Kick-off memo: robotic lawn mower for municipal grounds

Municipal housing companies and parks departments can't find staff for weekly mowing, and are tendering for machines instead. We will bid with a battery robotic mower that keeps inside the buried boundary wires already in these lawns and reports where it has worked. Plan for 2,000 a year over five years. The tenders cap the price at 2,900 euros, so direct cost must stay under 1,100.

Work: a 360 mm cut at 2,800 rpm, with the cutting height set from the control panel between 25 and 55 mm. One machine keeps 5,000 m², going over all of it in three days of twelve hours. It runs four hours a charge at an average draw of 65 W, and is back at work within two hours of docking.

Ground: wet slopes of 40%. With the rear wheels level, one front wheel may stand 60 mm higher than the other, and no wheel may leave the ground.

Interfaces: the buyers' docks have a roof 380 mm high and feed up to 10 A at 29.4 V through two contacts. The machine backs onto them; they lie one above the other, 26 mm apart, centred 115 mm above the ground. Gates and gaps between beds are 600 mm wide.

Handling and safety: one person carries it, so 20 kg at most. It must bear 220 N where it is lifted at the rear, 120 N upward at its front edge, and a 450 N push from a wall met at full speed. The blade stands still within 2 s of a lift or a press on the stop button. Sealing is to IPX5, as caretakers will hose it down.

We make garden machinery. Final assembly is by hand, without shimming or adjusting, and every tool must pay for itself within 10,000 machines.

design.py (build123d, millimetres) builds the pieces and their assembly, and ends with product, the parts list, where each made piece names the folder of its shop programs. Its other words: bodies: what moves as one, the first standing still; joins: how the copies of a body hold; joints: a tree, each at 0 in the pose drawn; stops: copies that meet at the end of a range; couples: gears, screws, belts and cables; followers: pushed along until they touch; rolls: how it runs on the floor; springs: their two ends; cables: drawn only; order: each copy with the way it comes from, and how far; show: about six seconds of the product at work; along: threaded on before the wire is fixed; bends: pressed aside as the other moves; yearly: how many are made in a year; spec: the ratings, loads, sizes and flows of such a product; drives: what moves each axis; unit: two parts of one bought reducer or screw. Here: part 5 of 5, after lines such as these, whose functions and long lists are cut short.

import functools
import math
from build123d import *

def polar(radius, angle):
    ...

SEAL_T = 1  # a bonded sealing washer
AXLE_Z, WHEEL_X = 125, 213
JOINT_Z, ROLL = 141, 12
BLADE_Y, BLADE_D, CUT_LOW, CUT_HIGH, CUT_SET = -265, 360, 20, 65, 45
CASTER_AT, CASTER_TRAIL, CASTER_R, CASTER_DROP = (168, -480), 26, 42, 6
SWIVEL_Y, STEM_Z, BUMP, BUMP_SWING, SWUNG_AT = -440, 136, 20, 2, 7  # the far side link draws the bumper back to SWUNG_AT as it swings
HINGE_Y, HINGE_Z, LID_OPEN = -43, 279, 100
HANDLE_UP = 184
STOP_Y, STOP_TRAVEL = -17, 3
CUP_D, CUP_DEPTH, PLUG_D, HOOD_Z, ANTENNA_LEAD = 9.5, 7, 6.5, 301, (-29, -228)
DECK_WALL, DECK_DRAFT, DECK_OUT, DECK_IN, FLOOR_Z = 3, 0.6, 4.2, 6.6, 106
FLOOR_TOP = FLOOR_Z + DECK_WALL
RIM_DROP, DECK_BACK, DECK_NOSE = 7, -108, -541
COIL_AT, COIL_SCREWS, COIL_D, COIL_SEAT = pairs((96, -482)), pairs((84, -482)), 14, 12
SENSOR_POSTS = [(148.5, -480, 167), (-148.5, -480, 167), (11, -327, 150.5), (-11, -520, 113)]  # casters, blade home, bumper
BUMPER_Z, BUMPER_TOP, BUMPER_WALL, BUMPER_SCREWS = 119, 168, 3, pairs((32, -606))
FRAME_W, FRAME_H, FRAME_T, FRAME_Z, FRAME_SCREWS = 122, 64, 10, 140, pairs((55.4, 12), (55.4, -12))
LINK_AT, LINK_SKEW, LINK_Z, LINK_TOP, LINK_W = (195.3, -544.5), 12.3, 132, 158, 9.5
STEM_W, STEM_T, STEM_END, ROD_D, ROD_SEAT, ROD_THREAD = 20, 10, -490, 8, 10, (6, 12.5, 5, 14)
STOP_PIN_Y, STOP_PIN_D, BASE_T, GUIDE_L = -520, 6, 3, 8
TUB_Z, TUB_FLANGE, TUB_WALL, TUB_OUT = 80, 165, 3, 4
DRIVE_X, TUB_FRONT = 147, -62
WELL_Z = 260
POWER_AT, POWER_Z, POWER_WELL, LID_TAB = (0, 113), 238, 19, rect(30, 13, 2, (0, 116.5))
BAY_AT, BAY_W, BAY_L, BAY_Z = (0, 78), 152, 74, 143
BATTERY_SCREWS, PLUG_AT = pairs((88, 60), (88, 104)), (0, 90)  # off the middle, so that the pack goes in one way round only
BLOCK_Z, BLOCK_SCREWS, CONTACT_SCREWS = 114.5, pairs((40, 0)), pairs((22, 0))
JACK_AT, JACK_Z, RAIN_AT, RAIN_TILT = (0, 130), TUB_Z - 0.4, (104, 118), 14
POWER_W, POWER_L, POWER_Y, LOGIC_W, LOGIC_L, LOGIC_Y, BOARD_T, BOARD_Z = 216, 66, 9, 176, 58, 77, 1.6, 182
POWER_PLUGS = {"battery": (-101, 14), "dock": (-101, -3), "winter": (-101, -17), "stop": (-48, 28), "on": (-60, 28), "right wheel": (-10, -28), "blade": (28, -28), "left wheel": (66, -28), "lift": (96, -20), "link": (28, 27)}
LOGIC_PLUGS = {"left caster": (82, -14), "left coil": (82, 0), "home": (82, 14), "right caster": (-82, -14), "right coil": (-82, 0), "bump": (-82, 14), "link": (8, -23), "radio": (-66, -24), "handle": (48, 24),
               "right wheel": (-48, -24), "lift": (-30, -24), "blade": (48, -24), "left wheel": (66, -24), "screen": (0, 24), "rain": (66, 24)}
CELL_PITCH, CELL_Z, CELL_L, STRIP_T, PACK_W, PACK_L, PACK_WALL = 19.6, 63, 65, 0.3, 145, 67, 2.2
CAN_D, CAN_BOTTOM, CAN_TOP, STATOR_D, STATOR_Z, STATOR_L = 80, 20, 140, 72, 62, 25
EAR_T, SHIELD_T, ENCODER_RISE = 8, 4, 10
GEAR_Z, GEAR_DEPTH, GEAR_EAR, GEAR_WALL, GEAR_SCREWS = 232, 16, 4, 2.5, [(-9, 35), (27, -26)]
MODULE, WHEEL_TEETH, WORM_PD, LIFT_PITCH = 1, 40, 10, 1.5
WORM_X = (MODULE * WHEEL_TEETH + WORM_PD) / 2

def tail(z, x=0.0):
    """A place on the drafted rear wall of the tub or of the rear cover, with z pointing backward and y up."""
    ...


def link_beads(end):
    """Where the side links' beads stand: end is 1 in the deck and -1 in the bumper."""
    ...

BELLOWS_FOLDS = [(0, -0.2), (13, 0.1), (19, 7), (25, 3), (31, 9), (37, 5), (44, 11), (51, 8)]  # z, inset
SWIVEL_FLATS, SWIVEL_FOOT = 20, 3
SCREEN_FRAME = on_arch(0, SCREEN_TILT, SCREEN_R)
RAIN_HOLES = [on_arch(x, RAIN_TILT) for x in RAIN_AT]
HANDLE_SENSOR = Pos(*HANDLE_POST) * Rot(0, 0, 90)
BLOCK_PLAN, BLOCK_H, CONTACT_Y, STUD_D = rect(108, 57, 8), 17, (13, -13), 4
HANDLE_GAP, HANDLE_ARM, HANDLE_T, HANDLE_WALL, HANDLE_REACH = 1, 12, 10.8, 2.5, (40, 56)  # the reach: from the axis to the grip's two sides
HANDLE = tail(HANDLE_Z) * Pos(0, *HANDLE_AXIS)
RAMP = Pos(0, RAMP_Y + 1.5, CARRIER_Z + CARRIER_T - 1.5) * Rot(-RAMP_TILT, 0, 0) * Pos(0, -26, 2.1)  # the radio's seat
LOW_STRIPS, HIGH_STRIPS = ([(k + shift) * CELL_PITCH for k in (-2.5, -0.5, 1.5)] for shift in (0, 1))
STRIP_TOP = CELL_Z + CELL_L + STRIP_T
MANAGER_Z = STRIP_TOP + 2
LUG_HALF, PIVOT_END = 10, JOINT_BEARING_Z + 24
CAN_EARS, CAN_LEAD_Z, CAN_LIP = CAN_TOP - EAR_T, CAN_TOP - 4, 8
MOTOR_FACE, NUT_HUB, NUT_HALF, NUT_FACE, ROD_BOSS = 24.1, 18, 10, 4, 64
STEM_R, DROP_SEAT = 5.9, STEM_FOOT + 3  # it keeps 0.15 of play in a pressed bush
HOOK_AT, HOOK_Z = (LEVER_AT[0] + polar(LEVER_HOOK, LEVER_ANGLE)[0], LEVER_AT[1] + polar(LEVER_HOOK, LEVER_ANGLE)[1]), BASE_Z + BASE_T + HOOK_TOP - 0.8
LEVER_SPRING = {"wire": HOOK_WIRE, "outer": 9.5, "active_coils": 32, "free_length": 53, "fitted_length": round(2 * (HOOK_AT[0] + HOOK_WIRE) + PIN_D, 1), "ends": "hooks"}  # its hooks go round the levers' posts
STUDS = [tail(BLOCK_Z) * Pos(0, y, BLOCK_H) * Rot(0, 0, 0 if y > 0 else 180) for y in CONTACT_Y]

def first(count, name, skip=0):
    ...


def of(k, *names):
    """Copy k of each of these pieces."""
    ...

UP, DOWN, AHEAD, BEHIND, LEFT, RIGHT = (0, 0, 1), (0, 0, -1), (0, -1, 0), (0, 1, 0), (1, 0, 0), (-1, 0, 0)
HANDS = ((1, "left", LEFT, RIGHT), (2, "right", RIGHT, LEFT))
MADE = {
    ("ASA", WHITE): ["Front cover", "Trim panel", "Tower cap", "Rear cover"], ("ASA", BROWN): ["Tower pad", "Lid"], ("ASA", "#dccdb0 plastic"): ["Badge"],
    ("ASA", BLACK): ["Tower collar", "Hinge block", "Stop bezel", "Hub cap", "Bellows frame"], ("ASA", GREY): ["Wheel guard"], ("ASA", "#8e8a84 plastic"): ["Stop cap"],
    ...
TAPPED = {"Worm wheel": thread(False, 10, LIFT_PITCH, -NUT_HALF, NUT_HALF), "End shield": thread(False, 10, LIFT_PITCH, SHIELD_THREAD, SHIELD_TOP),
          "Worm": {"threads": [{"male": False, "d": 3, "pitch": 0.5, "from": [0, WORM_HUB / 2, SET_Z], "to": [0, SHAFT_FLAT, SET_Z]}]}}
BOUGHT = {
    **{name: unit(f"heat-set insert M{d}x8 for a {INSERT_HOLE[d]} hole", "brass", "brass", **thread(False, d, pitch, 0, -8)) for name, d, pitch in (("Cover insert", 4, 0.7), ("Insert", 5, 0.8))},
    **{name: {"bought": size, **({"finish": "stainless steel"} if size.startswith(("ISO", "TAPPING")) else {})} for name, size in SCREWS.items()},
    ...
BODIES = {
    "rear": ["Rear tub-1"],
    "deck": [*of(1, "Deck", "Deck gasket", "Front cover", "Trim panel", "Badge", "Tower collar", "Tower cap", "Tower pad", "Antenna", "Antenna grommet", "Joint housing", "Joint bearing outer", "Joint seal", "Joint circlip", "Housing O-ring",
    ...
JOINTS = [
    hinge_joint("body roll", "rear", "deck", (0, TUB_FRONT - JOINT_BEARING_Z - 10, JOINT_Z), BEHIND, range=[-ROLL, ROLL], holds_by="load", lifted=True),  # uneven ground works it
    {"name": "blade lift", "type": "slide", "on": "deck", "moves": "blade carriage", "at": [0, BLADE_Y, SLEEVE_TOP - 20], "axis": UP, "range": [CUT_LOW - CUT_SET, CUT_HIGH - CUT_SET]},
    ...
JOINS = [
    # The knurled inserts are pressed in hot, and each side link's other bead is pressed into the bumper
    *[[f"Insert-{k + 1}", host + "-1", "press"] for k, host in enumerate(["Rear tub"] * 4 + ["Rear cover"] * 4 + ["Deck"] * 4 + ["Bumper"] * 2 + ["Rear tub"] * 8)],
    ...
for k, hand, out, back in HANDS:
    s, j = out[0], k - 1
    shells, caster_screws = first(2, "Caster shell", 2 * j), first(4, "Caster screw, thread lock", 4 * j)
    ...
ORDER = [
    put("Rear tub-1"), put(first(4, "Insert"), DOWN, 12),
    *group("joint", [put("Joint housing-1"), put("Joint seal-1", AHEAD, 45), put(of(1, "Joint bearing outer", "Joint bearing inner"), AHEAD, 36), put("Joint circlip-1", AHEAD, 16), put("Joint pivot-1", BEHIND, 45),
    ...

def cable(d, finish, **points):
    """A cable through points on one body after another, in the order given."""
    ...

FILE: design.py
def plug(board, name, side, high=22):
    """The last points of a cable, which comes over from side (x, y) and drops into its plug."""
    x, y = (POWER_PLUGS if board == POWER_Y else LOGIC_PLUGS)[name]
    z = BOARD_Z + BOARD_T
    return [(x + side[0], board + y + side[1], z + high + math.hypot(*side)), (x, board + y, z + high - 8), (x, board + y, z)]


def in_joint(angle, radius=7.5):
    """A cable's place in the hollow joint, from the deck's side to the rear body's."""
    x, z = polar(radius, angle)
    return [(x, y, JOINT_Z + z) for y in (DECK_BACK - 10, TUB_FRONT - PIVOT_END, TUB_FRONT + 3)]


def to_logic(name, s, k):
    """Under the carrier and up round its edge, to a side plug of the logic board."""
    y = LOGIC_Y + LOGIC_PLUGS[name][1]
    return [(s * 22, -44 + 3 * k, 146 + k), (s * 62, -32 + 3 * k, 154), (s * (99 + 3 * k), 28 + 8 * k, 158), (s * (101 + 2 * k), y - 6, 172), (s * (101 + k), y - 3, 196), *plug(LOGIC_Y, name, (s * 10, -2))]


def up_front(s, k):
    """From the joint up past the radio's ramp."""
    return [(s * (20 + k), -48, 150 + k), (s * (36 + 5 * k), -42, 176), (s * (38 + 5 * k), -40, 204)]


def slack(x, y, z, radius, sign=1):
    """A service loop that lies flat and sinks by 6, so that a cover can be lifted off before its plugs are pulled."""
    return [(x + sign * dx, y + dy, z - k) for k, (dx, dy) in enumerate(polar(radius, -90 + 60 * k) for k in range(7))]


def along_trough(s, k, end=-350):
    return [(s * (56 + 3 * k), y, 126 + 3 * k) for y in (end, BLADE_Y, -208, -188)]


def mirrored(s, *points):
    return [(s * x, y, z) for x, y, z in points]


LEAD_Z, ENCODER_TOP, SENSOR_TOP = CUT_SET + CAN_LEAD_Z, CUT_SET + STATOR_Z + STATOR_L + ENCODER_RISE + 11, [z + 1.5 for *_, z in SENSOR_POSTS]
# Rails: battery 25.9 V (29.4 V full), XT60 plug, 20 A blade fuse -> relay K1 (30 A) -> motor rail, which the controller holds to 18 A;
#   battery -> 1 A fuse -> on/off switch -> 12 V 0.6 A for gate drivers and relay, and the motor rail's precharge;
#   on the logic board 12 V -> 5 V 1 A for screen, radio and Hall sensors -> 3.3 V 0.2 A for controller, gyro and coil amplifier.
# Charging, 29.4 V, limited by the charger: dock contacts 10 A through an ideal diode, or winter socket 2 A through a diode, to the battery's fuse.
#   In the pack, both ends and every tap are wired to the manager.
# Motors: blade (12 A peak, 3 x 1 mm2 FEP, 16 A plug) and wheels (4.5 A peak each, 10 A plugs) on three MOSFET bridges, which also brake them; lift (1 A) on an H-bridge chip.
#   Each has a phase cable to the power board and an encoder cable to the logic board.
#   A wheel's phase cable also feeds its brake: 24 V frees it, 12 V holds it free, and it closes when the controller or the motor rail drops out.
# Stop button: one contact lies in the relay's coil circuit and cuts the motor rail, the other is read by the controller; four cores to the power board.
#   The blade is then braked at 12 A, in 1.6 s, through a diode back into the battery; each bridge's shunt is read both ways.
# Caster lift, handle, bumper and blade home sensors, both boundary coils, rain electrodes, screen and radio each have a cable and a plug on the logic board.
#   A caster that drops or a handle that leaves its rest stops the blade.
CABLES = [
    cable(2.4, "red rubber", rear=[(-64.5, BAY_AT[1] - 14, STRIP_TOP), (-66.5, BAY_AT[1], MANAGER_Z + 1), (-62, BAY_AT[1] + 14, MANAGER_Z + 1)]),
    cable(2.4, "black rubber", rear=[(x, BAY_AT[1] + CELL_PITCH / 2, z) for x, z in ((64.8, CELL_Z), (67.2, CELL_Z + 3), (67.2, CELL_Z + 7), (67.2, STRIP_TOP - 6), (67.2, MANAGER_Z), (64.5, MANAGER_Z + 4.5), (59, MANAGER_Z + BOARD_T))]),  # it rises clear of the top strip's edge
    *[cable(1, "white rubber", rear=[(x, BAY_AT[1] + y, z) for y, z in ((25.5, CELL_Z), (28, CELL_Z + 3), (28, CELL_Z + 7), (28, STRIP_TOP - 6), (28, STRIP_TOP - 2), (25.8, MANAGER_Z))]) for x in LOW_STRIPS],
    *[cable(1, "white rubber", rear=[(x - 8, BAY_AT[1] - 25.5, STRIP_TOP), (x, BAY_AT[1] - 27.5, MANAGER_Z - 0.5), (x + 8, BAY_AT[1] - 26, MANAGER_Z + 1)]) for x in HIGH_STRIPS],
    *[cable(3, colour, rear=[(x, PLUG_AT[1] - 7.5, 157), (x, 66, 157), (x - 30, 42 - x, 157), (x - 106, 28 - x, 160), (x - 123, 25 - x, 190), *plug(POWER_Y, "battery", (-12, -x / 2), 30)]) for x, colour in ((4, "red rubber"), (-4, "black rubber"))],
    *[cable(2.2, colour, rear=[*[tuple((stud * Pos(x, 0, z)).position) for x, z in ((15, -2.3), (15.5, -6))], *[tuple((tail(BLOCK_Z) * Pos(0, y / 7, z)).position) for z in (5, 1.5, -7)],
                               (-22, 130, 130 + y / 7), (-82, 120, 152 + y / 7), (-116, 50, 152 + y / 7), (-122, 10, 188 + y / 7), *plug(POWER_Y, "dock", (-12, y / 14))]) for stud, y, colour in zip(STUDS, CONTACT_Y, ("red rubber", "black rubber"))],
    cable(3, "black rubber", rear=[(*JACK_AT, JACK_Z + 13), (*JACK_AT, TUB_Z + 20), (-24, 125, 120), (-84, 121, 140), (-120, 50, 146), (-126, -4, 184), *plug(POWER_Y, "winter", (-14, 0))]),
    cable(3, "grey rubber", rear=[(0, STOP_Y, WELL_Z - 29), (0, STOP_Y, WELL_Z - 33), (-14, STOP_Y + 2, 222), (-50, -12, 246), *slack(-84, 18, 246, 26, -1), (-92, 20, 232), *plug(POWER_Y, "stop", (-10, -4))]),
    cable(2.5, "red rubber", rear=[(*POWER_AT, POWER_Z - 20.5), (*POWER_AT, POWER_Z - 26), (-20, 106, 210), (-60, 60, 234), *slack(-84, 74, 232, 22, -1), (-84, 52, 218), *plug(POWER_Y, "on", (-6, 4))]),
    cable(1, "grey rubber", rear=[*plug(POWER_Y, "link", (0, 4), 20)[:0:-1], *plug(LOGIC_Y, "link", (0, -9), 20)]),
    cable(3, "grey rubber", rear=[tuple((SCREEN_FRAME * Pos(0, 0, z)).position) for z in (-9, -16)] + [(4, 44, 238), *slack(16, 70, 234, 26), (36, 66, 222), *plug(LOGIC_Y, "screen", (8, -10), 18)]),
    *[cable(1.5, "blue rubber", rear=[*[tuple((place * Pos(0, 0, z)).position) for z in (SEAL_T - 10, -20)], (96, 24, 250 - 2 * k), *slack(92, 46, 246 - 2 * k, 26), (112, 56, 230), *plug(LOGIC_Y, "rain", (10 + k, -14))]) for k, place in enumerate(RAIN_HOLES)],
    *[cable(2, colour, rear=[*[tuple((RAMP * Pos(-6 + 3 * k, 0, z)).position) for z in (4.2, 12)], (-34 + 2 * k, -22, 222 + 2 * k), (-58 + 2 * k, 14, 222 + 2 * k), *plug(LOGIC_Y, "radio", (2 + 3 * k, -14))])
      for k, colour in enumerate(("red rubber", "grey rubber"))],
    cable(2.5, "grey rubber", rear=[tuple((HANDLE_SENSOR * Pos(x, 0, 1.5)).position) for x in (-11, -14)] + [(50, 115, 176), (49, 114, 200), *plug(LOGIC_Y, "handle", (0, 6), 16)]),
    # The antenna's lead has a service loop, and is parted at an SMA coupling in the trough
    cable(1.8, "black rubber", deck=[(-17, -228, 286), (-22, -228, 286), (*ANTENNA_LEAD, 279), (*ANTENNA_LEAD, 268), (-38, -206, 226), (-46, -186, 216), *slack(-32, -152, 214, 32), (-6, -170, 200), (-8, -150, 190)]),
    cable(8, "brass", deck=[(-8, -150, 190), (-9, -142, 172)]),
    cable(1.8, "black rubber", deck=[(-9, -142, 172), (-8, -134, 158), *in_joint(90)[:2]],
          rear=[in_joint(90)[2], (-16, -50, 156), (-32, -44, 180), (-31, -36, 204), *[tuple((RAMP * Pos(-16, 10, z)).position) for z in (18, 11)]]),
    cable(4.4, "black rubber", blade_carriage=[(-26, BLADE_Y, ENCODER_TOP), (-26, BLADE_Y, LEAD_Z - 16), (-41, BLADE_Y, LEAD_Z), (-52, BLADE_Y + 2, LEAD_Z)],
          deck=[(-72, -228, 200), (-54, -182, 192), (-12, -146, 148), *in_joint(0, 0)[:2]], rear=[in_joint(0, 0)[2], *up_front(1, 0), *plug(POWER_Y, "blade", (4, -10), 24)]),
    cable(2, "grey rubber", blade_carriage=[(-26, BLADE_Y + 5, ENCODER_TOP), (-26, BLADE_Y + 5, LEAD_Z - 12), (-35, BLADE_Y + 6.2, LEAD_Z), (-48, BLADE_Y + 8.5, LEAD_Z)],
          deck=[(-66, -228, 200), (-48, -184, 192), (-2, -146, 153), *in_joint(55)[:2]], rear=[in_joint(55)[2], *up_front(1, 1), (48, 6, 228), *plug(LOGIC_Y, "blade", (0, -14))]),
    cable(3, "black rubber", deck=[(WORM_X + 4, BLADE_Y + MOTOR_FACE + 58, GEAR_Z), (WORM_X + 4, -172, GEAR_Z), (WORM_X + 2, -152, 204), (16, -140, 160), *in_joint(20)[:2]],
          rear=[in_joint(20)[2], *up_front(1, 2), (66, -36, 222), *plug(POWER_Y, "lift", (-10, -10), 18)]),
    cable(2, "grey rubber", deck=[(WORM_X - 4, BLADE_Y + MOTOR_FACE + 58, GEAR_Z), (WORM_X - 4, -172, GEAR_Z), (12, -152, 204), (-4, -138, 162), *in_joint(125)[:2]],
          rear=[in_joint(125)[2], *up_front(-1, 1), (-34, 6, 228), *plug(LOGIC_Y, "lift", (0, -14))]),
]
for k, hand, (s, *_), _ in HANDS:
    leads = {f"{hand} caster": mirrored(s, (SENSOR_POSTS[0][0] - 11, -480, SENSOR_TOP[0]), (124, -477, SENSOR_TOP[0]), (76, -440, 164), (58, -396, 142)) + along_trough(s, 0),
             f"{hand} coil": mirrored(s, (*COIL_AT[0], FLOOR_TOP + 36), (*COIL_AT[0], FLOOR_TOP + 42), (78, -450, 157), (61, -398, 148)) + along_trough(s, 1)}
    leads |= {"home": [(22, -327, SENSOR_TOP[2]), (32, -327, SENSOR_TOP[2]), *along_trough(s, 2, -306)]} if s > 0 else {"bump": [(x, y, SENSOR_TOP[3]) for x, y in ((-22, STOP_PIN_Y), (-27, STOP_PIN_Y), (-32, -504), (-22, -440), (-24, -412))] + along_trough(s, 2)}
    for n, (name, run) in enumerate(leads.items()):
        bore = in_joint(-90 + s * (18 + 29 * n))
        CABLES.append(cable(2.5, "grey rubber", deck=[*run, (s * (20 + 3 * n), -140, 133 + 2 * n), *bore[:2]], rear=[bore[2], *to_logic(name, s, n)]))
    CABLES += [cable(4, "black rubber", rear=[*mirrored(s, (30, 0, AXLE_Z + 21), (30, 0, AXLE_Z + 24), (46, -6, 162), (104, -24, 162), (120, -26, 184), (104, -26, 216)), *plug(POWER_Y, f"{hand} wheel", (s * 14, 1), 20)]),
               cable(2.5, "grey rubber", rear=[*mirrored(s, (38, 0, AXLE_Z + 21), (38, 0, AXLE_Z + 24), (52, 14, 164), (88, 46, 164), (101, 52, 186), (88, 52, 216)), *plug(LOGIC_Y, f"{hand} wheel", (s * 8, -3), 20)])]

product = {
    "name": "Articulated robotic lawn mower", "yearly": 2000,

    "pieces": {**{name: {"folder": name.lower().replace(" ", "_"), "material": material, "finish": finish, **TAPPED.get(name, {})} for (material, finish), names in MADE.items() for name in names}, **BOUGHT},
    "bodies": BODIES, "joins": JOINS, "joints": JOINTS,
    "stops": [{"joint": joint, "at": at, "between": of(1, a, b)} for joint, at, a, b in [
        ("body roll", -ROLL, "Joint housing", "Joint pivot"), ("body roll", ROLL, "Joint housing", "Joint pivot"), ("blade lift", CUT_LOW - CUT_SET, "Motor housing", "Guide sleeve"),
        ("blade lift", CUT_HIGH - CUT_SET, "Jam nut", "Gear housing"), ("bumper", 0, "Slide rod", "Swivel post"), ("bumper", BUMP, "Stop pin", "Bumper base"),
        ("bumper swivel", -BUMP_SWING, "Stop pin", "Bumper base"), ("bumper swivel", BUMP_SWING, "Stop pin", "Bumper base"), ("lid", 0, "Lid", "Rear cover"), ("lid", LID_OPEN, "Lid", "Hinge block"),
        ("handle", 0, "Rear handle", "Rear tub"), ("handle", HANDLE_UP, "Rear handle", "Rear cover")]],
    "bends": [[c, "Deck-1"] for c in first(2, "Buffer")],
    "couples": [
        *[{"follows": f"{hand} rotor", "drive": f"{hand} wheel", "ratio": 150, "between": of(k, "Sun pinion", "Planet carrier"), "unit": True} for k, hand, *_ in HANDS],
        {"follows": "lift nut", "drive": "blade lift", "ratio": -360 / LIFT_PITCH, "between": of(1, "Worm wheel", "Lift screw")},
        {"follows": "lift rotor", "drive": "lift nut", "ratio": -WHEEL_TEETH, "between": of(1, "Worm", "Worm wheel")}],
    "followers": [{"joint": f"{hand} lever", "between": [f"Lever roller-{k}", "Bumper stem-1"], "toward": -1} for k, hand, *_ in HANDS],
    "springs": [{"copy": "Bumper spring-1", "from": ["bumper", [0, STEM_END, STEM_Z]], "to": ["bumper swivel", [0, SWIVEL_Y - SWIVEL_FLATS / 2, STEM_Z]]},
                {"copy": "Bellows-1", "from": ["deck", [0, DECK_NOSE, FRAME_Z]], "to": ["bumper", [0, DECK_NOSE - BELLOWS_FOLDS[-1][0], FRAME_Z]]},
                *[{"copy": f"Side link-{k + 1}", **{end: [body, [round(v, 1) for v in (link_beads(way)[k] * Pos(0, 0, (LINK_Z + LINK_TOP) / 2)).position]] for end, body, way in (("from", "deck", 1), ("to", "bumper", -1))}} for k in range(2)],
                *[{"copy": f"Caster spring-{k}", "from": [f"{hand} caster", [s * CASTER_AT[0], CASTER_AT[1], DROP_SEAT]], "to": ["deck", [s * CASTER_AT[0], CASTER_AT[1], FLOOR_Z - 1]]} for k, hand, (s, *_), _ in HANDS],
                {"copy": "Lever spring-1", **{end: [f"{hand} lever", [s * LEVER_SPRING["fitted_length"] / 2, HOOK_AT[1], HOOK_Z]] for end, hand, s in (("from", "right", -1), ("to", "left", 1))}}],
    "drives": [
        *[{"joint": f"{hand} wheel", "by": of(k, "Wheel motor stator", "Wheel motor rotor"), "rated": 7, "peak": 15, "speed": 192} for k, hand, *_ in HANDS],
        {"joint": "blade", "by": of(1, "Blade motor stator", "Blade motor rotor"), "rated": 0.5, "peak": 0.9, "speed": 16800},
        {"joint": "blade lift", "by": of(1, "Lift motor", "Lift motor rotor"), "rated": 100, "peak": 200, "speed": 2.5}],
    "rolls": {"along": AHEAD, "wheels": [*[[f"{hand} wheel", *first(3, "Tyre", 3 * k - 3)] for k, hand, *_ in HANDS], *[[f"{hand} caster wheel", *first(2, "Caster shell", 2 * k - 2)] for k, hand, *_ in HANDS]]},
    "cables": CABLES, "order": ORDER,
    "show": [{"move": {"lid": LID_OPEN}, "seconds": 0.8}, {"move": {"lid": 0, "blade lift": CUT_LOW - CUT_SET + 5}, "seconds": 1},
             {"move": {"roll": 600, "blade": 2160}, "seconds": 2, "steady": True}, {"move": {"bumper": BUMP, "blade": 2520}, "seconds": 0.4},
             {"move": {"roll": 300, "bumper": 0, "blade": 3600, "blade lift": CUT_HIGH - CUT_SET, "left caster.turn": 180, "right caster.turn": -180}, "seconds": 1.2},
             {"move": {"body roll": 6, "blade": 4320}, "seconds": 0.4}, {"move": {"body roll": 0, "blade": 4680}, "seconds": 0.4}, {"move": {"stop button": STOP_TRAVEL}, "seconds": 0.4}],
    "spec": {"size": [788, 536, 330], "grams": 18000, "volts": 25.9, "watts": 65, "run_hours": 4, "use": "outdoor", "rpm": 2800,
             "ip": 45,
             # A wall met at full speed, and the mower carried by its bumper or its handle
             "loads": [{"on": "Bumper-1", "newtons": 450, "way": BEHIND, "at": [0, -620, STEM_Z]}, {"on": "Bumper-1", "newtons": 120, "way": UP, "at": [0, -618, BUMPER_Z]},
                       {"on": "Rear handle-1", "newtons": 220, "way": UP, "at": [0, round(HANDLE.position.Y), round(HANDLE.position.Z) - HANDLE_REACH[1]]}]},
}
